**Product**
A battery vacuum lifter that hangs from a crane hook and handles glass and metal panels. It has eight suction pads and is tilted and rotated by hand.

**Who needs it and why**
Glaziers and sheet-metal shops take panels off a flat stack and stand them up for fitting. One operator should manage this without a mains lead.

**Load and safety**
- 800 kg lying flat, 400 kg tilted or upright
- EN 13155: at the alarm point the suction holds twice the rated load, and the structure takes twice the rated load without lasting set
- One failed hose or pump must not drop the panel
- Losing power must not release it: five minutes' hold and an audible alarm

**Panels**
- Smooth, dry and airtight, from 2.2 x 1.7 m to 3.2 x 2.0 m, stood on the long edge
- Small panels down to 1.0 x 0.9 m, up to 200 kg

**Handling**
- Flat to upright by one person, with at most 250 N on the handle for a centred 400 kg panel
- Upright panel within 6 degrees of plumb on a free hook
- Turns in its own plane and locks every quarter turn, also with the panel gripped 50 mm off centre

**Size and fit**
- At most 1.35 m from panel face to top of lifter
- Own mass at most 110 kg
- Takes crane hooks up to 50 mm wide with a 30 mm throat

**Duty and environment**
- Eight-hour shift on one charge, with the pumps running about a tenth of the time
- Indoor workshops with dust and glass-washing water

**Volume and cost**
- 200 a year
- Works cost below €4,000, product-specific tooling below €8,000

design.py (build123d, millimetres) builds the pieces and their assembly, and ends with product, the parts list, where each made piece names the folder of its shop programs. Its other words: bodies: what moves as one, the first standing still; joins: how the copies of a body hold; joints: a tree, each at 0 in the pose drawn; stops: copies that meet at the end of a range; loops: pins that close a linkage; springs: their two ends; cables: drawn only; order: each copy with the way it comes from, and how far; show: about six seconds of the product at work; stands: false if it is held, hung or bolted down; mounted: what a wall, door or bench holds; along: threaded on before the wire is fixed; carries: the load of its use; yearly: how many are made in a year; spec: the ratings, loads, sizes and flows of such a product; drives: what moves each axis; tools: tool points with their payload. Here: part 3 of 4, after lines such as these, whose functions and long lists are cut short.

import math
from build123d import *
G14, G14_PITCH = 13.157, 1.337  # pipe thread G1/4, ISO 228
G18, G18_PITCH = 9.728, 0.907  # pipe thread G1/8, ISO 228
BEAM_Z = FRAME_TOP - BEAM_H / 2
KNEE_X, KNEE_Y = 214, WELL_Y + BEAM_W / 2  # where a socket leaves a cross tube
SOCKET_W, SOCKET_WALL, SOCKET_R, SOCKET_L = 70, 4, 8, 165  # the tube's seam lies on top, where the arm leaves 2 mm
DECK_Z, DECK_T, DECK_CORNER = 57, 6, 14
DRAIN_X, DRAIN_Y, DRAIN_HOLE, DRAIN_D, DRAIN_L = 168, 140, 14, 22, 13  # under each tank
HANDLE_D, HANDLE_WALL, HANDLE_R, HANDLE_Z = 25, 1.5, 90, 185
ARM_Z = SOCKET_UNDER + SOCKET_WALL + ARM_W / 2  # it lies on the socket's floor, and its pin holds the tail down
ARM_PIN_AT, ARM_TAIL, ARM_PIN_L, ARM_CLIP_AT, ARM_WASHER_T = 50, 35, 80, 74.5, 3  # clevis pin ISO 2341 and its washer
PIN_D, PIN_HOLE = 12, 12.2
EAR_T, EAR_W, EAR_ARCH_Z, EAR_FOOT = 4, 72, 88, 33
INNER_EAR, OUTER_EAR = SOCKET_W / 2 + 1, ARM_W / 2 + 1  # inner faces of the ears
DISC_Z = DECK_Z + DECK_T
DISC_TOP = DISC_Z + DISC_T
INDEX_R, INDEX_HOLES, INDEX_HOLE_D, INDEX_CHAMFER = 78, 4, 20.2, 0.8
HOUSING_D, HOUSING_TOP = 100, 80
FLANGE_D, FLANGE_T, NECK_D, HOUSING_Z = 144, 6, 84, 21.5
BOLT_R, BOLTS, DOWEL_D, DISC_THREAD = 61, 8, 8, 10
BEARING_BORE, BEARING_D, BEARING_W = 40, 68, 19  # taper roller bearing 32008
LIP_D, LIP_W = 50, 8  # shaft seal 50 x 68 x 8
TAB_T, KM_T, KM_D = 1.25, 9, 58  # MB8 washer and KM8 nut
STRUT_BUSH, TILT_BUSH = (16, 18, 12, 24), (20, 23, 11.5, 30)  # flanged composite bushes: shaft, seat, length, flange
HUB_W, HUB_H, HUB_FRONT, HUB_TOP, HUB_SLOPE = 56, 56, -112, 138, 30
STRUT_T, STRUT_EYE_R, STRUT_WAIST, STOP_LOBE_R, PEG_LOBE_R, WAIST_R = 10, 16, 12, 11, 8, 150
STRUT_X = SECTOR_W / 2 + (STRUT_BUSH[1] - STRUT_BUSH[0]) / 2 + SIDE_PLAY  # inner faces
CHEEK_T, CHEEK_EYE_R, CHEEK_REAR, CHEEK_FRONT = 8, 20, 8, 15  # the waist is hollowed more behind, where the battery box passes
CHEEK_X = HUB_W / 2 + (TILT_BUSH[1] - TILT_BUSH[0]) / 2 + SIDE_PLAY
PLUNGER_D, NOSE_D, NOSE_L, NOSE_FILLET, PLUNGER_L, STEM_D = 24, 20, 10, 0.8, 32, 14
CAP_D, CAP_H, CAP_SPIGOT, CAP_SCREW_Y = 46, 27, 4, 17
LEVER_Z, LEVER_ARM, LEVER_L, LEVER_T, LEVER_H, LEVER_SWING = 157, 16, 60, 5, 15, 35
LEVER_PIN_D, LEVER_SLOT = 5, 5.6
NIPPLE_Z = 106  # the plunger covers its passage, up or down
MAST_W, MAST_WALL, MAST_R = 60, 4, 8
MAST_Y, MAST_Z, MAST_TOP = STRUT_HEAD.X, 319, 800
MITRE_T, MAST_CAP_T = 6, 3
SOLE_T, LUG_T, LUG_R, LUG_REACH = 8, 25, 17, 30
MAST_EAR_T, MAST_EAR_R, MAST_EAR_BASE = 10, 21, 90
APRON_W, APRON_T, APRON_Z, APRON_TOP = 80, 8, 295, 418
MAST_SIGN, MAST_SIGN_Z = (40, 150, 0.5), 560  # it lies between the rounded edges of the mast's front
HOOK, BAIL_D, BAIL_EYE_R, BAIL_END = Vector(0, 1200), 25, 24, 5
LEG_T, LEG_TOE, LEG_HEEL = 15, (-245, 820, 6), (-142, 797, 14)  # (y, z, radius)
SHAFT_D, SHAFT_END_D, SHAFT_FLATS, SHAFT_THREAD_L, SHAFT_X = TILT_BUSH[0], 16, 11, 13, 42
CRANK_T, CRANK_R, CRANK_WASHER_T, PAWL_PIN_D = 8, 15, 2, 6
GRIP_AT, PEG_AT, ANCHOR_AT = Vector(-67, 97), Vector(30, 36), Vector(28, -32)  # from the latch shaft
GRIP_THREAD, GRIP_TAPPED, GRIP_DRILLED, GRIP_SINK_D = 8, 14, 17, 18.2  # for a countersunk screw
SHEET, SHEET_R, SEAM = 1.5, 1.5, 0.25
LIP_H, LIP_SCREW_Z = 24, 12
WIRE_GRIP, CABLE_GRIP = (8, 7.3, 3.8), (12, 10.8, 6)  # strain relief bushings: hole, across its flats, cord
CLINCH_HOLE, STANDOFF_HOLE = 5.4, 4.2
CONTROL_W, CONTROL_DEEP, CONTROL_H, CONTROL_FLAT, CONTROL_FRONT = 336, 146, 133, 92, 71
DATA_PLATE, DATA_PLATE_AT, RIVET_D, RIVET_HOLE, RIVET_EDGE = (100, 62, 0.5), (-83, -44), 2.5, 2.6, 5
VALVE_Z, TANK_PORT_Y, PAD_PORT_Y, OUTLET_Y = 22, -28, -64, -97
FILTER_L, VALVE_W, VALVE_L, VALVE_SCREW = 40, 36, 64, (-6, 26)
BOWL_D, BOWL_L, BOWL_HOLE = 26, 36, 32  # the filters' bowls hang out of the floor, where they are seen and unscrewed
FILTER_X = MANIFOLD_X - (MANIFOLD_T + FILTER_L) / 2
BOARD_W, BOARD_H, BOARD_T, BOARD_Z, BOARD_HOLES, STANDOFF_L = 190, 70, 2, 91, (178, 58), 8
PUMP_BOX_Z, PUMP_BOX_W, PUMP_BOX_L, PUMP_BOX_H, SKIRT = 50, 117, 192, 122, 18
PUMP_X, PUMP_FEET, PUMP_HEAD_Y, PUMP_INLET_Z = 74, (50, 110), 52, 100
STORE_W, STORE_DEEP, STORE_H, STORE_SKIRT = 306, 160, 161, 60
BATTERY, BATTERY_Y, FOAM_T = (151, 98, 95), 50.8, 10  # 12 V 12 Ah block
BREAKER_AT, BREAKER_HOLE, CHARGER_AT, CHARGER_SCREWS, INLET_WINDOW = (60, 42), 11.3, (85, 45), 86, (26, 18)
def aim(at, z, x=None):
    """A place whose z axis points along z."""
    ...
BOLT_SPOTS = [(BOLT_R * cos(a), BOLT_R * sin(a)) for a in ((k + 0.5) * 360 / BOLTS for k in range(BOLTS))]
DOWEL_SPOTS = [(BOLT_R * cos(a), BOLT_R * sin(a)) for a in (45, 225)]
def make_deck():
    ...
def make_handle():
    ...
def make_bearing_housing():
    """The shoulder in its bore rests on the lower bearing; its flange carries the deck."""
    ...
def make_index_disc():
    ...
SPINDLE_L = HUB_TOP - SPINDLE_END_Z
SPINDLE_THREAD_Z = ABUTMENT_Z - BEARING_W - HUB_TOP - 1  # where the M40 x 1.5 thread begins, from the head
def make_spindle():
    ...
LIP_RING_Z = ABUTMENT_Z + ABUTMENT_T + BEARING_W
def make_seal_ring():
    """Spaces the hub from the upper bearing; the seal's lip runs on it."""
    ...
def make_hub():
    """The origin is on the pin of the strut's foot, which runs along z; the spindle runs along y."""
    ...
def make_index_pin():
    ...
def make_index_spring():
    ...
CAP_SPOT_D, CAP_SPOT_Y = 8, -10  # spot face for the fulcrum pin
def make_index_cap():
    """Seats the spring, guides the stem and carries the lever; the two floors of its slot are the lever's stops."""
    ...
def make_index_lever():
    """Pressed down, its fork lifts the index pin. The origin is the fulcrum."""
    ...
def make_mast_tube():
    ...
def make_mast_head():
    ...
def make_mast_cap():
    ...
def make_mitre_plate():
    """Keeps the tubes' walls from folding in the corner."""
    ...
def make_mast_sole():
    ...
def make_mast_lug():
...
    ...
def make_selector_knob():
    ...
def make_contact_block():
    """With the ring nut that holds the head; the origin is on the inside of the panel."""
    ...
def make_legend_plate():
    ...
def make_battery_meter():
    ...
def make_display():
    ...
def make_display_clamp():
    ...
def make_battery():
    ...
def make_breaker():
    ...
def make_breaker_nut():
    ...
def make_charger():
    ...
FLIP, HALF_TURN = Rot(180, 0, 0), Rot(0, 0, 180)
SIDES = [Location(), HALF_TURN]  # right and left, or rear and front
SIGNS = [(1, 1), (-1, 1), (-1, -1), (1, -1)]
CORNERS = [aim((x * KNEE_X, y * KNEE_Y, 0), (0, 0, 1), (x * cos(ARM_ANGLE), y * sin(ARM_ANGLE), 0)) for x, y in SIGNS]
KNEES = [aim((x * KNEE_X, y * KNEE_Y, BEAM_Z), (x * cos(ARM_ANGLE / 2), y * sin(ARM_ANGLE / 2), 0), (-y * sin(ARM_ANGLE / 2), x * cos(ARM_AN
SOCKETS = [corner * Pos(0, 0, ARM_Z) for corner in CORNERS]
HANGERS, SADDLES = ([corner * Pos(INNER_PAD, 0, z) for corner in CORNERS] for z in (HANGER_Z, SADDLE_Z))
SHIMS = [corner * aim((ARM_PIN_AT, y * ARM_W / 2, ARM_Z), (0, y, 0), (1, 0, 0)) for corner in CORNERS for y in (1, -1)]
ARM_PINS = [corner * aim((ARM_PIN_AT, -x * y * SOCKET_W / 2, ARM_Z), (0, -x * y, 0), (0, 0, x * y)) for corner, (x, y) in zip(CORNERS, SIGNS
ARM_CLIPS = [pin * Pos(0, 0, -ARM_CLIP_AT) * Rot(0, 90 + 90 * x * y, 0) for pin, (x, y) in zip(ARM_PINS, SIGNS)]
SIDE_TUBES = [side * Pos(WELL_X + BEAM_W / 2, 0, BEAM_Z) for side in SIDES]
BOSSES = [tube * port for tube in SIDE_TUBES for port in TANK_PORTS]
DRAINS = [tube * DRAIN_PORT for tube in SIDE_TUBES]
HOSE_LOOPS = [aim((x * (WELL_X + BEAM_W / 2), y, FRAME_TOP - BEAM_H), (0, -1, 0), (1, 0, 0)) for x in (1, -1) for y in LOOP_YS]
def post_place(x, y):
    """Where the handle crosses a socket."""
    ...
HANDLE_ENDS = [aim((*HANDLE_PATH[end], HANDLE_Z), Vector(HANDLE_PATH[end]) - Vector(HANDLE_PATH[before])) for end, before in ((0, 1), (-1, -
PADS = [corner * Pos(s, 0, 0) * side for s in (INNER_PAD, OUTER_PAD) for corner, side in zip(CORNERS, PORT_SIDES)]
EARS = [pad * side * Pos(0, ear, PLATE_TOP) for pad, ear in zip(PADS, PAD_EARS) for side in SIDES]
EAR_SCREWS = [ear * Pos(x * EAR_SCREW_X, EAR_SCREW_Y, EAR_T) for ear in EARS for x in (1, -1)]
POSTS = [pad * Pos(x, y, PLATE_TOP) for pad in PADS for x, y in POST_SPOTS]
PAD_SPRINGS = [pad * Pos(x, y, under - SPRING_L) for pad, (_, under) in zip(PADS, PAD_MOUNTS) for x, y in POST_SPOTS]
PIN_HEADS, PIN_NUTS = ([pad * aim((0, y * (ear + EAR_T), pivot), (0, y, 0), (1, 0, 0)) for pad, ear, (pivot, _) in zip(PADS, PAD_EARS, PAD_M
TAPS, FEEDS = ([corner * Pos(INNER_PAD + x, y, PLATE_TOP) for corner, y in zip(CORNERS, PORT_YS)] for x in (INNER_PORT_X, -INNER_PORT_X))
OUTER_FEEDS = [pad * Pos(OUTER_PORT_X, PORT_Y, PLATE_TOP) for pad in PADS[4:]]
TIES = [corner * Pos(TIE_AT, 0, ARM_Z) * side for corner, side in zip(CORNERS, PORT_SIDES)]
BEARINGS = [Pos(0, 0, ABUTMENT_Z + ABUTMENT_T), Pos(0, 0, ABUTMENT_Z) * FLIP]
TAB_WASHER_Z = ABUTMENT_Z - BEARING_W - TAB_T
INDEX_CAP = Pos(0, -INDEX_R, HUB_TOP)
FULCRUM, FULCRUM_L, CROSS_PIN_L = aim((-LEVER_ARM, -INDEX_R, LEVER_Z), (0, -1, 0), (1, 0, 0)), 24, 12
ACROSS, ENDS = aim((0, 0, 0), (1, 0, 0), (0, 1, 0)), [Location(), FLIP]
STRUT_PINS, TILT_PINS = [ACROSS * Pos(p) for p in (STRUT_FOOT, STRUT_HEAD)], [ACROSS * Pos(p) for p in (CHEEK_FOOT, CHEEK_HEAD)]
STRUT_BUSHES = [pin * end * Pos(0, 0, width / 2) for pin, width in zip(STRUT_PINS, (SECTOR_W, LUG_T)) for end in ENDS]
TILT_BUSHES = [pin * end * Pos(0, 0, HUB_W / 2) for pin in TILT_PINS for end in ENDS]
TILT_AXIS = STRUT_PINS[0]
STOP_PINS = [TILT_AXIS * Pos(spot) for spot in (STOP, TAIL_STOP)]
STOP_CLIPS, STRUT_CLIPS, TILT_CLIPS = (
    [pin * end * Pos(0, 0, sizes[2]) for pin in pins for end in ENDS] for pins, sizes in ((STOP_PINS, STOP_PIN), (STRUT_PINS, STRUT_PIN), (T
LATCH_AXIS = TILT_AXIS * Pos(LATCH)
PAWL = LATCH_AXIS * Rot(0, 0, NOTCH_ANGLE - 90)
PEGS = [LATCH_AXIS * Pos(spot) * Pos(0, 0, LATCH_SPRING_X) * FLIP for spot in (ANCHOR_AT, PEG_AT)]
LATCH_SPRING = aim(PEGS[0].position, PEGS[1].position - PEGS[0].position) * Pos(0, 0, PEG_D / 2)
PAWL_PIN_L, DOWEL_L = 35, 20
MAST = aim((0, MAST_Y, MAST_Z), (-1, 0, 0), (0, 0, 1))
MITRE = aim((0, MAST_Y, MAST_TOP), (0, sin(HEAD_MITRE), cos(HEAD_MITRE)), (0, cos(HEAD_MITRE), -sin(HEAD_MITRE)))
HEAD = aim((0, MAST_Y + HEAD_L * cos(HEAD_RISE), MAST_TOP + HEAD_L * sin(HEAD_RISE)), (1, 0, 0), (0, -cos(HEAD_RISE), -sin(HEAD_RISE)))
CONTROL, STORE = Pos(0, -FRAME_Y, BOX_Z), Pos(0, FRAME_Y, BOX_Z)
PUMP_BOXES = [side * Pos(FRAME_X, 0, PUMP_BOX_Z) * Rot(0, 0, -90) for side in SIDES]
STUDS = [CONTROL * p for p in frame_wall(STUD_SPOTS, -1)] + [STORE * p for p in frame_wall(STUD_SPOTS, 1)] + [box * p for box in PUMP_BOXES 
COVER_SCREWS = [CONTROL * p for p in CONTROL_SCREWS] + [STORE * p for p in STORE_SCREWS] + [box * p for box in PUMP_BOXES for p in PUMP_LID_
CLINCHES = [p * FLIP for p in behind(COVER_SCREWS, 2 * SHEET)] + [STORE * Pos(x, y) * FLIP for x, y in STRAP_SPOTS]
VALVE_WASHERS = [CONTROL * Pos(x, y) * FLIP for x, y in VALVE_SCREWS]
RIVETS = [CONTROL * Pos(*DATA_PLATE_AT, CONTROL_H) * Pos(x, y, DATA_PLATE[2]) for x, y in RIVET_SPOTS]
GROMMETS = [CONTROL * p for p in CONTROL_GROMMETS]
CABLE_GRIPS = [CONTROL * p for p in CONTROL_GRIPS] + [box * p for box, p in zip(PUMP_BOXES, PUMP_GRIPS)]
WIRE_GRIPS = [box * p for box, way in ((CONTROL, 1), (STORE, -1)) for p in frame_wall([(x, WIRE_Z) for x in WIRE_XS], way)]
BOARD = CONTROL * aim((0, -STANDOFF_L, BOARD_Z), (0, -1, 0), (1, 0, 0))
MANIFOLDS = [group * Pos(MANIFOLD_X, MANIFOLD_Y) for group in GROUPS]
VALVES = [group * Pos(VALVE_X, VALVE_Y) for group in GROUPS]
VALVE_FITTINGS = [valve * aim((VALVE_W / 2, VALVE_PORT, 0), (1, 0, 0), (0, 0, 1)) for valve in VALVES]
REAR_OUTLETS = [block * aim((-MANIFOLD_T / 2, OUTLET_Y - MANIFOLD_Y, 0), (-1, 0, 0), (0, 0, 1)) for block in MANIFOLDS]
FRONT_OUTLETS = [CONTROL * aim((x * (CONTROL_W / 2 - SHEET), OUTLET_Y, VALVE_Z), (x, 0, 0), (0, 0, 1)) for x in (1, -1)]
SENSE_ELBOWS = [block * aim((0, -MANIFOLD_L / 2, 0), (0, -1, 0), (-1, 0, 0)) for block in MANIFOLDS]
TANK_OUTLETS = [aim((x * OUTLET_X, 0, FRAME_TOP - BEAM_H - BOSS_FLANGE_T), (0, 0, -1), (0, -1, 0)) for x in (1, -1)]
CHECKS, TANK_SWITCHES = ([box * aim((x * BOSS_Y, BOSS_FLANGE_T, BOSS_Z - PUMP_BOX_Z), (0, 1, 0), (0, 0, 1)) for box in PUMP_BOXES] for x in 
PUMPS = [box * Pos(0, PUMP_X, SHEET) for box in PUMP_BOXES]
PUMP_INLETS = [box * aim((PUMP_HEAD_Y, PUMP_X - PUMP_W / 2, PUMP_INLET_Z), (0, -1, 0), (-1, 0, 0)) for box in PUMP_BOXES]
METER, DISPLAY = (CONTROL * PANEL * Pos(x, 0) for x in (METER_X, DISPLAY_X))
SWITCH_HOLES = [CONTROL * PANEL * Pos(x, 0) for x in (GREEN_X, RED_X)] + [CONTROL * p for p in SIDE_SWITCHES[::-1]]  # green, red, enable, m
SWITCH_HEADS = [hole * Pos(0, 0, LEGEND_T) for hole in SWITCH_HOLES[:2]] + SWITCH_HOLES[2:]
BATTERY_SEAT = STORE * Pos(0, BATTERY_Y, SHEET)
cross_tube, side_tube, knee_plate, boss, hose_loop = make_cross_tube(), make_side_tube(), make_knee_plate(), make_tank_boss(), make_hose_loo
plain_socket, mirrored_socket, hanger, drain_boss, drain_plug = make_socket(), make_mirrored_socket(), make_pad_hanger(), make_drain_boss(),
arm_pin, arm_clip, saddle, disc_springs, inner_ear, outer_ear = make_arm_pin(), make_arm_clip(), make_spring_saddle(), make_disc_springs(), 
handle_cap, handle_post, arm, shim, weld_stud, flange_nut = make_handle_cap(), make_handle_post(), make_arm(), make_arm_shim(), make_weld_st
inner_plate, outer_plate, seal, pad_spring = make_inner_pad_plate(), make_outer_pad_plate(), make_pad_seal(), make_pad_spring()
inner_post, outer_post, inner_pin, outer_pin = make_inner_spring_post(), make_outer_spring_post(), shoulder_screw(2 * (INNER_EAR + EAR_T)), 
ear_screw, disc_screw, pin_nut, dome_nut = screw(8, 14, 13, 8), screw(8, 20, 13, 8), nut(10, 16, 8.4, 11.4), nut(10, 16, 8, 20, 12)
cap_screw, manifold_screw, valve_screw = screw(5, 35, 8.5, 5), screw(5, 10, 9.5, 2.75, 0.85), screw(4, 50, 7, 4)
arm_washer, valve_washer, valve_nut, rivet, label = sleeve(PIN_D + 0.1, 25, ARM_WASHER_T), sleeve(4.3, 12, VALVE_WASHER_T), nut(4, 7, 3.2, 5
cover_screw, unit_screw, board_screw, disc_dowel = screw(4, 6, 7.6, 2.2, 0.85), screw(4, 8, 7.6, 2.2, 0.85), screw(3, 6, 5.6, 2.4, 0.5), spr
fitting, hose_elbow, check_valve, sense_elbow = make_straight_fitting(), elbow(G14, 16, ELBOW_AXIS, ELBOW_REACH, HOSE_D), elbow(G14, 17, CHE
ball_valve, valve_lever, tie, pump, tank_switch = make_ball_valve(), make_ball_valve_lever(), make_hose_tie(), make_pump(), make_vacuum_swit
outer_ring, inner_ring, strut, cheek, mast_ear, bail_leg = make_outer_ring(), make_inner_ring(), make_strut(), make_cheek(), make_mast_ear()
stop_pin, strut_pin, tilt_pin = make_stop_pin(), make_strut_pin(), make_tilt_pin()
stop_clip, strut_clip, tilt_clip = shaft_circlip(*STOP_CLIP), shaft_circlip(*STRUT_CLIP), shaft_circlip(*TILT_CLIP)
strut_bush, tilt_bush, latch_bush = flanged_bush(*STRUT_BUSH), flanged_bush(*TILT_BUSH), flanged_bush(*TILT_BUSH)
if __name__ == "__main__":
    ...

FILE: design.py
    pump_tray, pump_cover, manifold, valve, air_filter = make_pump_tray(), make_pump_cover(), make_manifold(), make_solenoid_valve(), make_filter()
    clinch_nut, standoff, hose_grommet, wire_grip, cable_grip = make_clinch_nut(), sleeve(3, STANDOFF_HOLE, STANDOFF_L), make_grommet(), cord_grip(*WIRE_GRIP), cord_grip(*CABLE_GRIP)
    head, cap, block, legend, lever_washer = make_button_head(), make_button_cap(), make_contact_block(), make_legend_plate(), sleeve(10.5, 20, CRANK_WASHER_T)
    assembly = Compound(children=[
        MAST * make_mast_tube(),  # Mast tube-1
        HEAD * make_mast_head(),  # Mast head-1
        MITRE * Pos(0, 0, -MITRE_T / 2) * make_mitre_plate(),  # Mitre plate-1
        HEAD * aim((0, 0, 0), (-1, 0, 0), (0, 1, 0)) * make_mast_cap(),  # Mast cap-1
        Pos(0, MAST_Y, MAST_Z - SOLE_T) * make_mast_sole(),  # Mast sole-1
        STRUT_PINS[1] * Pos(0, 0, -LUG_T / 2) * make_mast_lug(),  # Mast lug-1
        *[TILT_PINS[1] * Pos(0, 0, z) * mast_ear for z in (HUB_W / 2 - MAST_EAR_T, -HUB_W / 2)],  # Mast ear
        aim((0, MAST_Y - MAST_W / 2 + APRON_T, APRON_Z), (0, -1, 0), (1, 0, 0)) * make_mast_apron(),  # Mast apron-1
        aim((0, MAST_Y - MAST_W / 2, MAST_SIGN_Z), (0, -1, 0), (1, 0, 0)) * make_mast_sign(),  # Mast sign-1
        *[ACROSS * Pos(0, 0, z) * bail_leg for z in (MAST_W / 2, -MAST_W / 2 - LEG_T)],  # Bail leg
        ACROSS * Pos(HOOK) * make_bail(),  # Bail-1
        *[TILT_PINS[0] * Pos(0, 0, z) * cheek for z in (CHEEK_X, -CHEEK_X - CHEEK_T)],  # Cheek
        *[place * tilt_pin for place in TILT_PINS],  # Tilt pin
        *[place * tilt_bush for place in TILT_BUSHES],  # Tilt bush
        *[place * tilt_clip for place in TILT_CLIPS],  # Tilt circlip
        *[TILT_AXIS * Pos(0, 0, z) * strut for z in (STRUT_X, -STRUT_X - STRUT_T)],  # Strut
        *[place * strut_pin for place in STRUT_PINS],  # Strut pin
        *[place * strut_bush for place in STRUT_BUSHES],  # Strut bush
        *[place * strut_clip for place in STRUT_CLIPS],  # Strut circlip
        *[place * stop_pin for place in STOP_PINS],  # Stop pin
        *[place * stop_clip for place in STOP_CLIPS],  # Stop circlip
        *[LATCH_AXIS * end * Pos(0, 0, STRUT_X) * FLIP * latch_bush for end in ENDS],  # Latch bush
        PEGS[0] * peg(50),  # Anchor peg-1
        PAWL * make_pawl(),  # Pawl-1
        PAWL * make_latch_shaft(),  # Latch shaft-1
        PAWL * aim((0, 0, 0), PAWL_PIN_WAY) * Pos(0, 0, -PAWL_PIN_L / 2) * spring_pin(PAWL_PIN_D, PAWL_PIN_L),  # Pawl pin-1
        LATCH_AXIS * Pos(0, 0, SHAFT_X) * make_handle_lever(),  # Handle lever-1
        LATCH_AXIS * Pos(0, 0, -SHAFT_X - CRANK_T) * make_spring_lever(),  # Spring lever-1
        *[LATCH_AXIS * end * Pos(0, 0, SHAFT_X + CRANK_T) * lever_washer for end in ENDS],  # Lever washer
        *[LATCH_AXIS * end * Pos(0, 0, SHAFT_X + CRANK_T + CRANK_WASHER_T) * dome_nut for end in ENDS],  # Dome nut
        LATCH_AXIS * Pos(GRIP_AT) * Pos(0, 0, SHAFT_X + CRANK_T) * make_latch_handle(),  # Latch handle-1
        LATCH_AXIS * Pos(GRIP_AT) * Pos(0, 0, SHAFT_X + 0.14) * FLIP * make_grip_screw(),  # Handle screw-1
        PEGS[1] * peg(20),  # Lever peg-1
        LATCH_SPRING * make_latch_spring(),  # Latch spring-1
        TILT_AXIS * make_hub(),  # Hub-1
        Pos(0, 0, HUB_TOP) * make_spindle(),  # Spindle-1
        Pos(0, 0, LIP_RING_Z) * make_seal_ring(),  # Seal ring-1
        *[place * inner_ring for place in BEARINGS],  # Bearing inner ring
        Pos(0, 0, TAB_WASHER_Z) * make_tab_washer(),  # Tab washer-1
        Pos(0, 0, TAB_WASHER_Z - KM_T) * make_slotted_nut(),  # Spindle nut-1
        aim((0, HUB_FRONT, NIPPLE_Z), (0, -1, 0)) * make_grease_nipple(),  # Grease nipple-1
        Pos(0, -INDEX_R, DISC_TOP) * make_index_pin(),  # Index pin-1
        FULCRUM * Pos(LEVER_ARM, 0, -CROSS_PIN_L / 2) * spring_pin(LEVER_PIN_D, CROSS_PIN_L),  # Cross pin-1
        Pos(0, -INDEX_R, DISC_TOP + PLUNGER_L) * make_index_spring(),  # Index spring-1
        INDEX_CAP * make_index_cap(),  # Index cap-1
        *[INDEX_CAP * Pos(0, y * CAP_SCREW_Y, CAP_H) * cap_screw for y in (1, -1)],  # Cap screw
        FULCRUM * Pos(0, 0, -LEVER_T / 2) * make_index_lever(),  # Index lever-1
        FULCRUM * Pos(0, 0, -CAP_SPOT_Y - FULCRUM_L) * spring_pin(LEVER_PIN_D, FULCRUM_L),  # Fulcrum pin-1
        *[side * Pos(0, KNEE_Y, BEAM_Z) * cross_tube for side in SIDES],  # Cross tube
        *[place * side_tube for place in SIDE_TUBES],  # Side tube
        *[place * knee_plate for place in KNEES],  # Knee plate
        *[place * plain_socket for place in SOCKETS[::2]],  # Socket
        *[place * mirrored_socket for place in SOCKETS[1::2]],  # Mirrored socket
        *[place * hanger for place in HANGERS],  # Pad hanger
        Pos(0, 0, DECK_Z) * make_deck(),  # Deck-1
        *[place * boss for place in BOSSES],  # Tank boss
        *[place * drain_boss for place in DRAINS],  # Drain boss
        *[place * Pos(0, 0, DRAIN_L) * drain_plug for place in DRAINS],  # Drain plug
        *[place * hose_loop for place in HOSE_LOOPS],  # Hose loop
        *[post_place(x, y) * handle_post for x, y in SIGNS],  # Handle post
        Pos(0, 0, HANDLE_Z) * make_handle(),  # Handle-1
        *[place * handle_cap for place in HANDLE_ENDS],  # Handle cap
        *[place * weld_stud for place in STUDS],  # Weld stud
        Pos(0, 0, DECK_Z) * make_bearing_housing(),  # Bearing housing-1
        Pos(0, 0, DISC_Z) * make_index_disc(),  # Index disc-1
        *[Pos(x, y, DECK_Z - FLANGE_T) * FLIP * disc_screw for x, y in BOLT_SPOTS],  # Disc screw
        *[Pos(x, y, DECK_Z - FLANGE_T + 1) * disc_dowel for x, y in DOWEL_SPOTS],  # Disc dowel
        *[place * outer_ring for place in BEARINGS],  # Bearing outer ring
        Pos(0, 0, HOUSING_TOP - LIP_W) * make_lip_seal(),  # Lip seal-1
        Pos(0, 0, HOUSING_Z) * make_grease_cap(),  # Grease cap-1
        *[corner * Pos(ARM_PIN_AT, 0, ARM_Z) * arm for corner in CORNERS],  # Arm
        *[place * shim for place in SHIMS],  # Arm shim
        *[place * arm_pin for place in ARM_PINS],  # Arm pin
        *[place * arm_washer for place in behind(ARM_PINS, SOCKET_W + ARM_WASHER_T)],  # Arm washer
        *[place * arm_clip for place in ARM_CLIPS],  # Arm clip
        *[place * disc_springs for place in HANGERS],  # Disc springs
        *[place * saddle for place in SADDLES],  # Spring saddle
        *[place * tie for place in TIES],  # Hose tie
        *[pad * inner_plate for pad in PADS[:4]],  # Inner pad plate
        *[pad * outer_plate for pad in PADS[4:]],  # Outer pad plate
        *[pad * seal for pad in PADS],  # Pad seal
        *[place * inner_ear for place in EARS[:8]],  # Inner pad ear
        *[place * outer_ear for place in EARS[8:]],  # Outer pad ear
        *[place * ear_screw for place in EAR_SCREWS],  # Ear screw
        *[place * inner_post for place in POSTS[:8]],  # Inner spring post
        *[place * outer_post for place in POSTS[8:]],  # Outer spring post
        *[place * pad_spring for place in PAD_SPRINGS],  # Pad spring
        *[place * inner_pin for place in PIN_HEADS[:4]],  # Inner pad pin
        *[place * outer_pin for place in PIN_HEADS[4:]],  # Outer pad pin
        *[place * pin_nut for place in PIN_NUTS],  # Pad pin nut
        *[place * fitting for place in FEEDS + OUTER_FEEDS + VALVE_FITTINGS + REAR_OUTLETS],  # Hose fitting
        *[place * ball_valve for place in TAPS],  # Ball valve
        *[place * valve_lever for place in TAPS],  # Ball valve lever
        *[place * hose_elbow for place in FRONT_OUTLETS + TANK_OUTLETS + PUMP_INLETS],  # Hose elbow
        CONTROL * make_control_tray(),  # Control tray-1
        CONTROL * make_control_cover(),  # Control cover-1
        CONTROL * Pos(*DATA_PLATE_AT, CONTROL_H) * make_data_plate(),  # Data plate-1
        *[place * rivet for place in RIVETS],  # Plate rivet
        STORE * make_battery_tray(),  # Battery tray-1
        STORE * make_battery_cover(),  # Battery cover-1
        *[box * pump_tray for box in PUMP_BOXES],  # Pump tray
        *[box * Pos(0, 0, PUMP_BOX_H) * Rot(0, 180, 0) * pump_cover for box in PUMP_BOXES],  # Pump cover
        *[place * Pos(0, 0, SHEET) * flange_nut for place in STUDS],  # Stud nut
        *[place * cover_screw for place in COVER_SCREWS],  # Cover screw
        *[place * clinch_nut for place in CLINCHES],  # Clinch nut
        *[place * hose_grommet for place in GROMMETS],  # Hose grommet
        *[place * wire_grip for place in WIRE_GRIPS],  # Wire grip
        *[place * cable_grip for place in CABLE_GRIPS],  # Cable grip
        *[BOARD * Pos(x, y, -STANDOFF_L) * standoff for x, y in BOARD_SPOTS],  # Standoff
        BOARD * make_relay_board(),  # Relay board-1
        *[BOARD * Pos(x, y, BOARD_T) * board_screw for x, y in BOARD_SPOTS],  # Board screw
        *[place * manifold for place in MANIFOLDS],  # Manifold
        *[CONTROL * place * manifold_screw for place in MANIFOLD_SCREWS],  # Manifold screw
        *[place * sense_elbow for place in SENSE_ELBOWS],  # Sensing elbow
        *[CONTROL * Pos(x * FILTER_X, PAD_PORT_Y, VALVE_Z) * air_filter for x in (1, -1)],  # Filter
        *[place * valve for place in VALVES],  # Solenoid valve
        *[CONTROL * Pos(x, y, SHEET + VALVE_H) * valve_screw for x, y in VALVE_SCREWS],  # Valve screw
        *[place * valve_washer for place in VALVE_WASHERS],  # Valve washer
        *[place * Pos(0, 0, VALVE_WASHER_T) * valve_nut for place in VALVE_WASHERS],  # Valve nut
        METER * make_battery_meter(),  # Battery meter-1
        METER * Pos(0, 0, -SHEET) * FLIP * sleeve(METER_D, 60, 10),  # Meter nut-1
        DISPLAY * make_display(),  # Vacuum display-1
        DISPLAY * Pos(0, 0, -SHEET) * make_display_clamp(),  # Display clamp-1
        *[hole * legend for hole in SWITCH_HOLES[:2]],  # Legend plate
        *[hole * label for hole in SWITCH_HOLES[:2]],  # Legend label
        *[place * head for place in SWITCH_HEADS[:2]],  # Lit button head
        *[place * block for place in behind(SWITCH_HOLES[:2])],  # Lit button block
        SWITCH_HEADS[0] * cap,  # Green button-1
        SWITCH_HEADS[1] * cap,  # Red button-1
        SWITCH_HEADS[2] * head,  # Enable button head-1
        SWITCH_HOLES[2] * Pos(0, 0, -SHEET) * block,  # Enable button block-1
        SWITCH_HEADS[2] * cap,  # Enable button-1
        SWITCH_HEADS[3] * head,  # Main switch head-1
        SWITCH_HOLES[3] * Pos(0, 0, -SHEET) * block,  # Main switch block-1
        SWITCH_HEADS[3] * make_selector_knob(),  # Main switch knob-1
        *[place * pump for place in PUMPS],  # Vacuum pump
        *[box * place * unit_screw for box in PUMP_BOXES for place in PUMP_SCREWS],  # Pump screw
        *[place * check_valve for place in CHECKS],  # Check valve

        *[place * tank_switch for place in TANK_SWITCHES],  # Vacuum switch
        BATTERY_SEAT * make_battery(),  # Battery-1
        BATTERY_SEAT * Pos(0, 0, STRAP_H - FOAM_T) * make_battery_pad(),  # Battery pad-1
        BATTERY_SEAT * make_battery_strap(),  # Battery strap-1
        *[STORE * Pos(x, y, 2 * SHEET) * cover_screw for x, y in STRAP_SPOTS],  # Strap screw
        STORE * BREAKER * make_breaker(),  # Breaker-1
        STORE * BREAKER * make_breaker_nut(),  # Breaker nut-1
        STORE * CHARGER * make_charger(),  # Charger-1
        *[STORE * place * unit_screw for place in CHARGER_FIXINGS],  # Charger screw
    ])


# ---------------------------------------------------------------- product

YELLOW, ZINC, BRIGHT, TURNED = "#f6b92e paint", "zinc steel", "ground steel", "bright steel"
MILD, STRONG, ALLOY, PANEL_STEEL, ALUMINIUM = "mild steel S235", "structural steel S355", "alloy steel 42CrMo4", "steel DC01", "aluminium 6061-T6"  # 42CrMo4 is bought quenched and tempered

GALVANISED = "galvanised steel DX51D"


def xyz(vector):
    return [round(value, 3) for value in Vector(vector)]


def at(place, *point):
    """A point given in the coordinates of a place."""
    return xyz((place * Pos(*point)).position)


def way(place, *heading):
    """A direction given in the coordinates of a place."""
    return xyz(((place * Pos(*heading or (0, 0, 1))).position - place.position).normalized())


def copies(name, *numbers):
    return [f"{name}-{n}" for n in numbers]


def every(name, count, first=1):
    return copies(name, *range(first, first + count))


def thread(male, d, pitch, start, end):
    """Along z, or between two points."""
    start, end = ([0, 0, p] if isinstance(p, (int, float)) else list(p) for p in (start, end))
    return {"male": male, "d": d, "pitch": pitch, "from": start, "to": end}


def made(name, material, finish, **more):
    return {name: {"folder": name.lower().replace(" ", "_"), "material": material, "finish": finish, **more}}


def unit(name, material, finish, grams, *threads, **more):
    return {"bought": name, "material": material, "finish": finish, "grams": grams, **({"threads": list(threads)} if threads else {}), **more}


BEARING_NAME = "taper roller bearing 32008, 40 x 68 x 19"
BALL_VALVE_NAME = "angle ball valve G1/4 to 8 mm push-in, swivelling, lever, for vacuum"
LIT_BUTTON_NAME = "push button 22 mm, momentary, flush, 1 NO, 3 A, lit 12 V"
ENABLE_NAME = "push button 22 mm, momentary, flush, 1 NO, 3 A"
MAIN_SWITCH_NAME = "selector switch 22 mm, two positions, 1 NO, 16 A at 12 V"
METER_NAME = "battery meter 12 V, 52 mm, with ring nut"
DISPLAY_NAME = "digital vacuum switch 30 mm, two channels, 12 V, NPN output, 4 mm push-in ports, with panel clamp"
BREAKER_NAME = "thermal circuit breaker 12 A, push to reset, M11 bush with nut"
LEGEND_NAME = "legend plate holder 30 x 50 for a 22 mm button, with blank adhesive label"
G14_STUD, BARREL, RING_NUT = thread(True, G14, G14_PITCH, 0, -FITTING_THREAD_L), thread(True, 22, 1.5, -1, -15), thread(False, 22, 1.5, 0, -15)

PIECES = {
    **made("Mast tube", STRONG, YELLOW), **made("Mast head", STRONG, YELLOW), **made("Mitre plate", STRONG, YELLOW), **made("Mast cap", MILD, YELLOW), **made("Mast sole", STRONG, YELLOW),
    **made("Mast lug", STRONG, YELLOW), **made("Mast ear", STRONG, YELLOW), **made("Mast apron", STRONG, YELLOW), **made("Bail leg", STRONG, YELLOW), **made("Bail", STRONG, YELLOW),
    **made("Cheek", STRONG, YELLOW), **made("Strut", STRONG, YELLOW), **made("Tilt pin", ALLOY, ZINC), **made("Strut pin", ALLOY, ZINC), **made("Stop pin", ALLOY, ZINC),
    **made("Pawl", ALLOY, "blackened steel"), **made("Latch shaft", ALLOY, ZINC),
    **made("Handle lever", STRONG, ZINC), **made("Spring lever", STRONG, ZINC),
    **made("Latch handle", "stainless steel 303", "polished stainless steel", threads=[thread(False, GRIP_THREAD, 1.25, 0, GRIP_TAPPED)]), **made("Latch spring", "stainless steel 304", "stainless steel 304"),
    **made("Hub", "steel C45", ZINC), **made("Spindle", ALLOY, BRIGHT, threads=[thread(True, BEARING_BORE, 1.5, -SPINDLE_L, SPINDLE_THREAD_Z + 2)]), **made("Seal ring", ALLOY, TURNED),
    **made("Index pin", ALLOY, TURNED), **made("Index spring", "spring steel", "spring steel"), **made("Index cap", ALUMINIUM, ALUMINIUM), **made("Index lever", STRONG, "blackened steel"),
    **made("Cross tube", STRONG, YELLOW), **made("Side tube", STRONG, YELLOW), **made("Knee plate", STRONG, YELLOW), **made("Socket", STRONG, YELLOW), **made("Mirrored socket", STRONG, YELLOW),
    **made("Pad hanger", STRONG, YELLOW), **made("Deck", STRONG, YELLOW), **made("Drain boss", MILD, YELLOW),
    **made("Tank boss", MILD, YELLOW), **made("Hose loop", MILD, YELLOW), **made("Handle", MILD, YELLOW), **made("Handle cap", MILD, YELLOW), **made("Handle post", MILD, YELLOW),
    **made("Bearing housing", "steel C45", "blackened steel"), **made("Index disc", "steel C45", ZINC), **made("Arm", STRONG, ZINC), **made("Arm shim", GALVANISED, ZINC),
    **made("Inner pad plate", ALUMINIUM, ALUMINIUM), **made("Outer pad plate", ALUMINIUM, ALUMINIUM), **made("Pad seal", "rubber NBR", "black rubber"),
    **made("Inner pad ear", MILD, ZINC), **made("Outer pad ear", MILD, ZINC), **made("Spring saddle", ALLOY, ZINC),
    **made("Inner spring post", "free-cutting steel 11SMnPb30", ZINC), **made("Outer spring post", "free-cutting steel 11SMnPb30", ZINC), **made("Pad spring", "spring steel", "spring steel"),
    **made("Control tray", PANEL_STEEL, YELLOW), **made("Control cover", PANEL_STEEL, YELLOW), **made("Battery tray", PANEL_STEEL, YELLOW), **made("Battery cover", PANEL_STEEL, YELLOW),
    **made("Pump tray", PANEL_STEEL, YELLOW), **made("Pump cover", PANEL_STEEL, YELLOW), **made("Battery strap", PANEL_STEEL, "black paint"), **made("Battery pad", "foam", "black foam"),
    **made("Mast sign", "aluminium 5052-H32", "aluminium 5052-H32"),
    **made("Data plate", "aluminium 5052-H32", "aluminium 5052-H32"), **made("Manifold", ALUMINIUM, ALUMINIUM), **made("Relay board", "FR4", "green plastic"),
    **{name: unit(f"slotted spring pin ISO 8752 {d} x {length}, heavy duty", "spring steel", "blackened steel", grams) for name, d, length, grams in (
        ("Pawl pin", PAWL_PIN_D, PAWL_PIN_L, 4.6), ("Cross pin", LEVER_PIN_D, CROSS_PIN_L, 1.1), ("Fulcrum pin", LEVER_PIN_D, FULCRUM_L, 2.2), ("Disc dowel", DOWEL_D, DOWEL_L, 4.6))},
    **{name: unit("flanged composite bush {} x {} x {}, flange {}".format(*size), "steel with bronze and PTFE lining", "tin-plated steel", grams) for name, size, grams in (
        ("Strut bush", STRUT_BUSH, 6.3), ("Tilt bush", TILT_BUSH, 12), ("Latch bush", TILT_BUSH, 12))},
    "Strut circlip": unit("shaft circlip DIN 471 16 x 1, groove 15.2 x 1.1", "spring steel", "blackened steel", 0.76, flexible=True),
    "Tilt circlip": unit("shaft circlip DIN 471 20 x 1.2, groove 19 x 1.3", "spring steel", "blackened steel", 1.3, flexible=True),
    "Stop circlip": unit("shaft circlip DIN 471 12 x 1, groove 11.5 x 1.1", "spring steel", "blackened steel", 0.5, flexible=True),
    "Anchor peg": unit("grooved pin with neck DIN 1469 C 6 x 50", "steel", ZINC, 11),
    "Lever peg": unit("grooved pin with neck DIN 1469 C 6 x 20", "steel", ZINC, 4.3),
    "Handle screw": {"bought": "ISO10642 M8x20"},
    "Lever washer": {"bought": "ISO7089 M10"},
    "Dome nut": {"bought": "DIN1587 M10"},
    "Bearing inner ring": unit(BEARING_NAME, "bearing steel 100Cr6", BRIGHT, 181),
    "Bearing outer ring": unit(BEARING_NAME, "bearing steel 100Cr6", BRIGHT, 89),
    "Tab washer": unit("tab washer MB8, DIN 5406", "steel", ZINC, 10),
    "Spindle nut": unit("slotted lock nut KM8, M40 x 1.5, DIN 981", "steel", ZINC, 85, thread(False, BEARING_BORE, 1.5, 0, KM_T)),
    "Lip seal": unit("rotary shaft seal 50 x 68 x 8, type A, nbr", "rubber NBR", "black rubber", 22),
    "Grease cap": unit("pressed hub grease cap 68 mm", "steel", ZINC, 50),
    "Grease nipple": unit("straight grease nipple DIN 71412, M6", "steel", ZINC, 3.1, thread(True, 6, 1, 0, -5.5)),
    "Cap screw": {"bought": "ISO4762 M5x35"},
    "Disc screw": {"bought": "ISO4762 M8x20"},
    "Drain plug": unit("taper screw plug DIN906 R1/4, steel, hexagon socket 7", MILD, ZINC, 8.1, thread(True, G14, G14_PITCH, 0, -PLUG_L)),
    "Arm pin": unit(f"clevis pin ISO2341 B {PIN_D} x {ARM_PIN_L}, 3.2 mm cross hole, zinc-plated", "steel", ZINC, 80),
    "Arm washer": unit(f"washer for clevis pins ISO 8738, {PIN_D} x 25 x {ARM_WASHER_T}, zinc-plated", "steel", ZINC, 8.9),
    "Arm clip": unit("R-clip 2.5 mm, for 9 to 13 mm pin, DIN11024, zinc-plated", "spring steel", ZINC, 4.1, flexible=True),
    "Disc springs": unit("stack of five disc springs DIN 2093 B, 40 x 20.4 x 1.5, 2620 N at 4.3 mm", "spring steel 51CrV4", "blackened steel", 55),
    "Weld stud": unit("weld stud M6 x 10, ISO 13918 PT, steel 4.8", MILD, ZINC, 2, thread(True, 6, 1, 1, STUD_L)),
    "Stud nut": unit("serrated flange nut M6, class 8, zinc plated, DIN 6923", "steel", ZINC, 3.8, thread(False, 6, 1, 0, 6)),
    "Hose tie": unit("cable tie 4.8 x 300, nylon, 220 N", "pa66", "white plastic", 2, flexible=True),
    "Ear screw": {"bought": "ISO4762 M8x14", "finish": "blackened steel"},
    **{f"{which} pad pin": unit(f"shoulder screw 12 x {length:.0f}, M10, ISO 7379, 12.9, zinc flake ISO 10683", "steel 12.9", ZINC, 25 + 0.9 * length, thread(True, 10, 1.5, -length, -length - SHOULDER_THREAD_L))
       for which, length in (("Inner", 2 * (INNER_EAR + EAR_T)), ("Outer", 2 * (OUTER_EAR + EAR_T)))},
    "Pad pin nut": {"bought": "ISO7040 M10"},
    "Hose fitting": unit("push-in pneumatic fitting G1/4, 8 mm tube, straight, 10 bar", "brass", "nickel", 23, G14_STUD),
    "Hose elbow": unit("push-in elbow G1/4, 8 mm tube, swivelling, 10 bar", "brass", "nickel", 22, G14_STUD),
    "Sensing elbow": unit("push-in elbow G1/8, 4 mm tube, swivelling, 10 bar", "brass", "nickel", 11, thread(True, G18, G18_PITCH, 0, -FITTING_THREAD_L)),
    "Check valve": unit("elbow check valve G1/4 to 8 mm push-in, swivelling, opens at 1 kPa", "brass", "nickel", 40, G14_STUD),
    "Ball valve": unit(BALL_VALVE_NAME, "brass", "nickel", 90, G14_STUD),
    "Ball valve lever": unit(BALL_VALVE_NAME, "pa66", "#1f3f9e plastic", 7),
    "Vacuum pump": unit(
        "diaphragm vacuum pump 12 V 48 W, 32 L/min, -85 kPa, on rubber feet", "aluminium", "aluminium", 1300, *[thread(False, 4, 0.7, (x, y, 0), (x, y, 9)) for x, y in PUMP_FOOT_SPOTS],
        thread(False, G14, G14_PITCH, *[(PUMP_HEAD_Y, depth - PUMP_W / 2, PUMP_INLET_Z - SHEET) for depth in (0, 10)])),
    "Vacuum switch": unit("vacuum switch G1/4, closes at -68 kPa, opens at -75 kPa, 2 A", "brass", "black plastic", 70, G14_STUD),
    "Solenoid valve": unit(
        "latching solenoid valve 3/2 for vacuum, G1/4, two coils 12 V 4 W", "aluminium", "black plastic", 320,
        *[thread(False, G14, G14_PITCH, (VALVE_W / 2, y, 0), (VALVE_W / 2 - 10, y, 0)) for y in (VALVE_PORT, -VALVE_PORT)]),
    "Filter": unit("vacuum filter with screw-on bowl, swivelling G1/4 male ends, 40 micron", "pc", "grey plastic", 60, *[thread(True, G14, G14_PITCH, (x * FILTER_L / 2, 0, 0), (x * (FILTER_L / 2 + FITTING_THREAD_L), 0, 0)) for x in (1, -1)]),
    "Cover screw": {"bought": "ISO7380 M4x6", "finish": ZINC},
    "Plate rivet": {"bought": "RIVET 2.5x2", "finish": "aluminium"},
    "Pump screw": {"bought": "ISO7380 M4x8"},
    "Strap screw": {"bought": "ISO7380 M4x6"},
    "Charger screw": {"bought": "ISO7380 M4x8"},
    "Manifold screw": {"bought": "ISO7380 M5x10"},
    "Valve screw": {"bought": "ISO4762 M4x50"},
    "Valve washer": unit("heavy washer DIN 7349 M4, 12 x 1.6, zinc steel", "steel", ZINC, 1.2),
    "Valve nut": {"bought": "ISO10511 M4"},
    "Board screw": {"bought": "ISO7045 M3x6"},
    "Clinch nut": {"bought": "CLINCH M4"},
    "Standoff": {"bought": f"STANDOFF M3x{STANDOFF_L}"},
    "Hose grommet": unit("push-in rubber grommet, hole 14, bore 10, flange 17, for 1.5 mm sheet", "rubber", "black rubber", 1.1, flexible=True),
    "Wire grip": unit("strain relief bushing, hole {} x {}, round cord {}".format(*WIRE_GRIP), "pa6", "black plastic", 0.54),
    "Cable grip": unit("strain relief bushing, hole {} x {}, round cord {}".format(*CABLE_GRIP), "pa6", "black plastic", 1.56),
    "Battery meter": unit(METER_NAME, "abs", "#3a3632 plastic", 60, thread(True, METER_D, 1.5, -1, -20)),
    "Meter nut": unit(METER_NAME, "abs", "black plastic", 8, thread(False, METER_D, 1.5, 0, 10)),
    "Vacuum display": unit(DISPLAY_NAME, "abs", "#dfe3ee plastic", 60),
    "Display clamp": unit(DISPLAY_NAME, "pom", "black plastic", 6),
    "Legend plate": unit(LEGEND_NAME, "pa66", "black plastic", 2),
    "Legend label": unit(LEGEND_NAME, "abs", "white plastic", 0.2),
    "Lit button head": unit(LIT_BUTTON_NAME, "zinc", "chrome", 25, BARREL),
    "Lit button block": unit(LIT_BUTTON_NAME, "pa66", "grey plastic", 33, RING_NUT),
    "Green button": unit(LIT_BUTTON_NAME, "pc", "#2fd6a8 plastic", 2.5),
    "Red button": unit(LIT_BUTTON_NAME, "pc", "#c0283c plastic", 2.5),
    "Enable button head": unit(ENABLE_NAME, "zinc", "chrome", 25, BARREL),
    "Enable button block": unit(ENABLE_NAME, "pa66", "grey plastic", 25, RING_NUT),
    "Enable button": unit(ENABLE_NAME, "pc", "#2f8f80 plastic", 2.5),
    "Main switch head": unit(MAIN_SWITCH_NAME, "zinc", "chrome", 25, BARREL),
    "Main switch block": unit(MAIN_SWITCH_NAME, "pa66", "grey plastic", 33, RING_NUT),
    "Main switch knob": unit(MAIN_SWITCH_NAME, "pa66", "#27507a plastic", 5),
    "Battery": unit("sealed lead battery 12 V 12 Ah, 151 x 98 x 95, F2 tabs", "abs", "black plastic", 3600),
    "Breaker": unit(BREAKER_NAME, "pa66", "black plastic", 20, thread(True, 11, 1, -1, 9)),
    "Breaker nut": unit(BREAKER_NAME, "brass", "nickel", 2, thread(False, 11, 1, 0, 3)),
    "Charger": unit(
        "battery charger 14.4 V 1.5 A, class II, fused, with IEC C8 inlet", "abs", "black plastic", 220,
        *[thread(False, 4, 0.7, (x * CHARGER_SCREWS / 2, 0, -SHEET), (x * CHARGER_SCREWS / 2, 0, -10)) for x in (1, -1)]),
}


SOCKET_NAMES = [f"{name}-{n}" for n in (1, 2) for name in ("Socket", "Mirrored socket")]
CLINCH_NUTS = {"Control tray-1": range(1, 6), "Battery tray-1": (*range(6, 12), 16, 17), "Pump tray-1": (12, 13), "Pump tray-2": (14, 15)}


def pad_copies(n):
    """Plate, spring posts, ears and pin of pad n."""
    which, k = ("Inner", n) if n <= 4 else ("Outer", n - 4)
    return f"{which} pad plate-{k}", every(f"{which} spring post", 2, 2 * k - 1), every(f"{which} pad ear", 2, 2 * k - 1), f"{which} pad pin-{k}"


def pad_body(n):
    plate, posts, ears, pin = pad_copies(n)
    return [
        plate, *posts, *ears, f"Pad seal-{n}", f"Hose fitting-{n}", *every("Ear screw", 4, 4 * n - 3), *every("Pad spring", 2, 2 * n - 1),
        pin, f"Pad pin nut-{n}", *([f"Ball valve-{n}"] if n <= 4 else [])]


def put(names, heading=None, travel=30, **more):
    return {"put": [names] if isinstance(names, str) else names, **({"from": list(heading), "travel": travel} if heading else {}), **more}


def each(name, places, travel=30, first=1):
    """Copies that go in one by one, along the z axes of their places."""
    return [put(f"{name}-{n}", way(place), travel) for n, place in enumerate(places, first)]


def group(name, steps, heading=None, travel=30, **more):
    return [{"group": name, "steps": steps}, put("@" + name, heading, travel, **more)]


ABOVE, BELOW, RIGHT, LEFT, REAR, FRONT = (0, 0, 1), (0, 0, -1), (1, 0, 0), (-1, 0, 0), (0, 1, 0), (0, -1, 0)
OUTWARD, PANEL_OUT, PANEL_IN = (RIGHT, LEFT), way(PANEL), way(PANEL * FLIP)


def clinch_steps(tray_name):
    return [put(f"Clinch nut-{n}", way(CLINCHES[n - 1]), 10) for n in CLINCH_NUTS[tray_name]]


def arm_steps(n):
    out = way(CORNERS[n - 1], 1, 0, 0)
    return [
        *group(f"arm {n}", [put(f"Arm-{n}"), *each("Arm shim", SHIMS[2 * n - 2:2 * n], 10, 2 * n - 1)], out, SOCKET_L),
        put(f"Arm pin-{n}", way(ARM_PINS[n - 1]), ARM_PIN_L + 2), put(f"Arm washer-{n}", way(ARM_PINS[n - 1] * FLIP), 12), put(f"Arm clip-{n}", ABOVE),
        *group(f"saddle {n}", [put(f"Spring saddle-{n}"), put(f"Disc springs-{n}", BELOW)], out, 50)]


def pad_steps(n):
    """The ears' screws are tightened with a 12 mm bar through both ears."""
    plate, posts, ears, pin = pad_copies(n)
    steps = [
        put(plate), put(f"Pad seal-{n}", BELOW), put(f"Hose fitting-{n}", ABOVE), put(posts, ABOVE), put(ears, ABOVE),
        put(every("Ear screw", 4, 4 * n - 3), ABOVE), put(every("Pad spring", 2, 2 * n - 1), ABOVE, 45)]
    if n <= 4:  # first, while there is room to swing it round
        steps.insert(2, put([f"Ball valve-{n}", f"Ball valve lever-{n}"], ABOVE))
    return [*group(f"pad {n}", steps, BELOW, 140), put(pin, way(PIN_HEADS[n - 1]), 110), put(f"Pad pin nut-{n}", way(PIN_NUTS[n - 1]))]


def valve_steps(n):
    inward = OUTWARD[2 - n]
    steps = [
        put(f"Manifold-{n}"), put(f"Sensing elbow-{n}", FRONT), put([f"Filter-{n}", f"Hose fitting-{n + 10}"], inward), put(f"Solenoid valve-{n}", inward),
        put(f"Hose fitting-{n + 8}", OUTWARD[n - 1], 12)]
    return group(f"valve group {n}", steps, path=[[0, 0, BOWL_L - VALVE_Z + 2], [0, -14, 0], [0, 0, 170], [0, -300, 0]])


def pump_steps(n):
    box, out = PUMP_BOXES[n - 1], OUTWARD[n - 1]
    tray_steps = [put(f"Pump tray-{n}"), *clinch_steps(f"Pump tray-{n}"), put(f"Cable grip-{n + 2}", FRONT, 15)]
    return [
        {"group": f"pump tray {n}", "steps": tray_steps}, put(f"@pump tray {n}", path=[[0, 0, STUD_L + 1], [5 * out[0], 0, 0], [0, 0, 130]]), put(every("Stud nut", 2, 7 + 2 * n), ABOVE),
        put([f"Check valve-{n}", f"Vacuum switch-{n}"], out),
        *group(f"pump {n}", [put(f"Vacuum pump-{n}"), put(f"Hose elbow-{n + 4}", way(box, 0, -1, 0))], ABOVE, 130), put(every("Pump screw", 4, 4 * n - 3), BELOW, 12)]


# Dome nuts and the screws of latch handle, index cap, disc, ears, pumps and valves go in with medium thread locker.
ORDER = [
    # frame weldment, MIG welded in a jig
    put("Deck-1"), *[put(f"Side tube-{n}", OUTWARD[n - 1]) for n in (1, 2)], *each("Tank boss", BOSSES), *each("Drain boss", DRAINS), put("Cross tube-1", REAR), put("Cross tube-2", FRONT),
    *[put(name, way(corner, 1, 0, 0)) for names in (every("Knee plate", 4), SOCKET_NAMES) for name, corner in zip(names, CORNERS)], put(every("Pad hanger", 4), BELOW),
    put(every("Hose loop", 4), BELOW), *each("Weld stud", STUDS), put(every("Handle post", 4), ABOVE), put("Handle-1", ABOVE), *each("Handle cap", HANDLE_ENDS), *each("Drain plug", DRAINS),
    # rotation
    put(every("Disc dowel", 2), ABOVE), put("Index disc-1", ABOVE, 80),
    *group("housing", [
        put("Bearing housing-1"), put(["Bearing outer ring-1", "Bearing inner ring-1"], ABOVE, 40),
        put(["Bearing outer ring-2", "Bearing inner ring-2"], BELOW, 40), put("Lip seal-1", ABOVE)], BELOW, 60),
    put(every("Disc screw", BOLTS), BELOW),
    *group("hub", [
        put("Hub-1"), *each("Strut bush", STRUT_BUSHES[:2]), *each("Tilt bush", TILT_BUSHES[:2]), put("Spindle-1", ABOVE, 130), put("Seal ring-1", BELOW, 70), put("Grease nipple-1", FRONT),
        *group("index pin", [put("Index pin-1"), put("Cross pin-1", FRONT)], ABOVE, 80), put("Index spring-1", ABOVE, 70), put("Index cap-1", ABOVE, 40), put(every("Cap screw", 2), ABOVE, 40),
        put("Index lever-1", LEFT, 55), put("Fulcrum pin-1", FRONT, 40)], ABOVE, 130),
    put("Tab washer-1", BELOW), put("Spindle nut-1", BELOW), put("Grease cap-1", BELOW),
    # strut and latch
    *group("strut", [
        put("Strut-1"), put("Latch bush-1", LEFT), put("Stop pin-2", LEFT), *group("left strut", [put("Strut-2"), put("Latch bush-2", RIGHT), put("Anchor peg-1", LEFT)], LEFT),
        put("Pawl-1", way(PAWL, 0, 1, 0), 60), put("Latch shaft-1", RIGHT, 130), put("Pawl pin-1", way(PAWL, *PAWL_PIN_WAY), 50)], way(PAWL, 0, 1, 0), 120),
    put("Strut pin-1", LEFT, 60), put("Stop pin-1", LEFT, 60), *each("Stop circlip", STOP_CLIPS, 5),
    # lifting arm, MIG welded, then reamed in line
    *group("lifting arm", [
        put("Mast tube-1"), put("Mitre plate-1", ABOVE), put("Mast head-1", REAR), put("Mast cap-1", REAR), put("Mast sole-1", BELOW), put("Mast lug-1", BELOW), put(every("Mast ear", 2), REAR),
        put("Mast apron-1", FRONT), put("Bail leg-1", RIGHT), put("Bail leg-2", LEFT), put("Bail-1", RIGHT, BAIL_L),
        *each("Strut bush", STRUT_BUSHES[2:], first=3), *each("Tilt bush", TILT_BUSHES[2:], first=3),
        put("Mast sign-1", FRONT, 10)], ABOVE, 60),
    put("Strut pin-2", LEFT, 60), *each("Strut circlip", STRUT_CLIPS, 5), put("Tilt pin-1", path=[[-90, 0, 0], [0, 0, 120]]), put("Tilt pin-2", LEFT, 90),
    put("Cheek-1", RIGHT, 40), put("Cheek-2", LEFT, 40), *each("Tilt circlip", TILT_CLIPS, 5),
    *group("latch handle", [put("Handle lever-1"), put("Latch handle-1", RIGHT), put("Handle screw-1", LEFT)], RIGHT), put("Spring lever-1", LEFT),
    put("Lever washer-1", RIGHT), put("Lever washer-2", LEFT), put("Dome nut-1", RIGHT), put("Dome nut-2", LEFT), put("Lever peg-1", LEFT), put("Latch spring-1", LEFT),
    # control box
    *group("control tray", [
        put("Control tray-1"), *clinch_steps("Control tray-1"), put(every("Standoff", 4), REAR, 10),
        *each("Hose grommet", GROMMETS, 10), *each("Cable grip", CABLE_GRIPS[:2], 15), *each("Wire grip", WIRE_GRIPS[:2], 10)], FRONT, 40),
    put(every("Stud nut", 4), FRONT, 15), *valve_steps(1), *valve_steps(2), *each("Manifold screw", MANIFOLD_SCREWS, 15),
    put(every("Valve screw", 4), ABOVE, 55), put(every("Valve washer", 4), BELOW, 10), put(every("Valve nut", 4), BELOW, 10),
    *each("Hose elbow", FRONT_OUTLETS, 15), *each("Hose elbow", TANK_OUTLETS, 15, 3), put("Relay board-1", FRONT, 25), put(every("Board screw", 4), FRONT, 10),
    put(["Enable button head-1", "Enable button-1"], RIGHT, 20), put("Enable button block-1", LEFT, 20), put(["Main switch head-1", "Main switch knob-1"], RIGHT, 20), put("Main switch block-1", LEFT, 20),
    *pump_steps(1), *pump_steps(2),
    # battery box
    *group("battery tray", [
        put("Battery tray-1"), *clinch_steps("Battery tray-1"), *each("Wire grip", WIRE_GRIPS[2:], 10, 3)], REAR, 40),
    put(every("Stud nut", 4, 5), REAR, 15), put("Breaker-1", LEFT, 20), put("Breaker nut-1", RIGHT, 20), put("Charger-1", RIGHT, 20), put(every("Charger screw", 2), LEFT, 15),
    put("Battery-1", path=[[0, 0, LIP_H], [0, STORE_DEEP, 0]]),
    *group("strap", [put("Battery strap-1"), put("Battery pad-1", BELOW, 110)], ABOVE, 170), put(every("Strap screw", 2), ABOVE, 15),
    # arms and pads
    *[step for n in (1, 2, 3, 4) for step in arm_steps(n)], *[step for n in range(1, 9) for step in pad_steps(n)], put(every("Hose tie", 4), in_place="tied"),
    # covers
    *group("control cover", [
        put("Control cover-1"), put("Data plate-1", ABOVE), put(every("Plate rivet", 4), ABOVE, 10), put(["Battery meter-1"], PANEL_OUT, 50), put("Meter nut-1", PANEL_IN, 45), put("Vacuum display-1", PANEL_OUT, 40),
        put("Display clamp-1", PANEL_IN, 35), *[put([f"Legend plate-{n}", f"Legend label-{n}"], PANEL_OUT) for n in (1, 2)],
        put(["Lit button head-1", "Green button-1"], PANEL_OUT), put(["Lit button head-2", "Red button-1"], PANEL_OUT),
        put(every("Lit button block", 2), PANEL_IN, 20)], path=[[0, 0, 30], [0, -70, 0], [0, 0, 140], [0, -300, 0]]),
    put(every("Pump cover", 2), ABOVE, 125), put("Battery cover-1", ABOVE, 165), *each("Cover screw", COVER_SCREWS, 15),
]


def placed(steps):
    return [name for step in steps for name in (placed(step["steps"]) if "group" in step else step["put"]) if not name.startswith("@")]


BUTTONS = {"green button": "Green button-1", "red button": "Red button-1", "enable button": "Enable button-1"}
MOVING = {
    "lifting arm": [
        "Mast tube-1", "Mitre plate-1", "Mast head-1", "Mast cap-1", "Mast sole-1", "Mast lug-1", *every("Mast ear", 2), "Mast apron-1", "Mast sign-1", *every("Bail leg", 2), "Bail-1",
        *every("Strut bush", 2, 3), *every("Tilt bush", 2, 3)],
    "strut": [*every("Strut", 2), *every("Strut pin", 2), *every("Strut circlip", 4), *every("Stop pin", 2), *every("Stop circlip", 4), *every("Latch bush", 2), "Anchor peg-1", "Latch spring-1"],
    "cheeks": [*every("Cheek", 2), *every("Tilt pin", 2), *every("Tilt circlip", 4)],
    "latch": ["Pawl-1", "Latch shaft-1", "Pawl pin-1", "Handle lever-1", "Spring lever-1", *every("Lever washer", 2), *every("Dome nut", 2), "Latch handle-1", "Handle screw-1", "Lever peg-1"],
    "hub": [
        "Hub-1", *every("Strut bush", 2), *every("Tilt bush", 2), "Spindle-1", "Seal ring-1", *every("Bearing inner ring", 2), "Tab washer-1", "Spindle nut-1", "Grease nipple-1",
        "Index cap-1", *every("Cap screw", 2), "Fulcrum pin-1", "Index spring-1"],
    "index pin": ["Index pin-1", "Cross pin-1"],
    "index lever": ["Index lever-1"],
    **{f"saddle {n}": [f"Spring saddle-{n}", f"Disc springs-{n}"] for n in (1, 2, 3, 4)},
    **{f"pad {n}": pad_body(n) for n in range(1, 9)},
    **{f"valve lever {n}": [f"Ball valve lever-{n}"] for n in (1, 2, 3, 4)},
    **{name: [copy] for name, copy in BUTTONS.items()},
    "main switch": ["Main switch knob-1"],
}
BODIES = {**MOVING, "frame": [name for name in placed(ORDER) if not any(name in body for body in MOVING.values())]}

CORNER_BEAMS = (1, 1, 2, 2)
JOINS = [
    # MIG fillet welds; those of the side tubes and their bosses are airtight
    *[[name, "Mast tube-1", "weld"] for name in ("Mitre plate-1", "Mast sole-1", "Mast apron-1", *every("Mast ear", 2))],
    *[[name, "Mast head-1", "weld"] for name in ("Mitre plate-1", "Mast cap-1", *every("Bail leg", 2))],
    ["Mast lug-1", "Mast sole-1", "weld"], ["Mast apron-1", "Mast sole-1", "weld"], *[["Bail-1", leg, "weld"] for leg in every("Bail leg", 2)],
    *[[cross, side, "weld"] for cross in every("Cross tube", 2) for side in every("Side tube", 2)],
    *[["Deck-1", tube, "weld"] for tube in every("Cross tube", 2) + every("Side tube", 2)],
    *[[f"Knee plate-{n}", tube, "weld"] for n, beam in enumerate(CORNER_BEAMS, 1) for tube in (f"Cross tube-{beam}", SOCKET_NAMES[n - 1])],
    *[[f"Handle post-{n}", tube, "weld"] for n in (1, 2, 3, 4) for tube in (SOCKET_NAMES[n - 1], "Handle-1")],
    *[[f"Pad hanger-{n}", tube, "weld"] for n, tube in enumerate(SOCKET_NAMES, 1)],
    *[[cap, "Handle-1", "weld"] for cap in every("Handle cap", 2)],
    *[[name, f"Side tube-{n}", "weld"] for n in (1, 2) for name in every("Tank boss", 3, 3 * n - 2) + every("Hose loop", 2, 2 * n - 1) + copies("Drain boss", n)],
    # stud welds
    *[[stud, tube, "weld"] for tube, studs in (("Cross tube-2", (1, 2, 3, 4)), ("Cross tube-1", (5, 6, 7, 8)), ("Side tube-1", (9, 10)), ("Side tube-2", (11, 12))) for stud in copies("Weld stud", *studs)],
    *[[name, "Hub-1", "press"] for name in ("Spindle-1", *every("Strut bush", 2), *every("Tilt bush", 2))],
    *[[name, "Mast lug-1", "press"] for name in every("Strut bush", 2, 3)], *[[f"Tilt bush-{n + 2}", f"Mast ear-{n}", "press"] for n in (1, 2)],
    *[[name, "Bearing housing-1", "press"] for name in ("Lip seal-1", "Grease cap-1", *every("Bearing outer ring", 2))],
    *[[name, "Deck-1", "press"] for name in every("Disc dowel", 2)],
    *[[f"Latch bush-{n}", f"Strut-{n}", "press"] for n in (1, 2)],
    ["Anchor peg-1", "Strut-2", "press"], ["Lever peg-1", "Spring lever-1", "press"], ["Pawl pin-1", "Pawl-1", "press"], ["Pawl pin-1", "Latch shaft-1", "press"],
    ["Cross pin-1", "Index pin-1", "press"], ["Fulcrum pin-1", "Index cap-1", "press"],
    # a light fit for handling: the springs keep the posts on their collars
    *[[post, pad_copies(n)[0], "press"] for n in range(1, 9) for post in pad_copies(n)[1]],
    *[[f"Pad seal-{n}", pad_copies(n)[0], "snap"] for n in range(1, 9)],
    *[[name, f"Arm-{n}", "glue"] for n in (1, 2, 3, 4) for name in every("Arm shim", 2, 2 * n - 1)],
    *[[f"Hose tie-{n}", f"Arm-{n}", "tie"] for n in (1, 2, 3, 4)],
    *[[name, tray_name, "press"] for tray_name, numbers in CLINCH_NUTS.items() for name in copies("Clinch nut", *numbers)],
    *[[name, "Control tray-1", "press"] for name in every("Standoff", 4)],
    *[[name, tray_name, "snap"] for tray_name, names in (
        ("Control tray-1", every("Hose grommet", 4) + every("Cable grip", 2) + every("Wire grip", 2)), ("Battery tray-1", every("Wire grip", 2, 3)),
        ("Pump tray-1", ["Cable grip-3"]), ("Pump tray-2", ["Cable grip-4"])) for name in names],
    *[[f"Legend label-{n}", f"Legend plate-{n}", "glue"] for n in (1, 2)], ["Display clamp-1", "Vacuum display-1", "clamp"], ["Battery pad-1", "Battery strap-1", "glue"],
    ["Mast sign-1", "Mast tube-1", "glue"],
]


def joint(name, kind, on, moves, point, axis, limits=None, **more):
    return {"name": name, "type": kind, "on": on, "moves": moves, "at": list(point), "axis": list(axis), **({"range": limits} if limits else {}), **more}
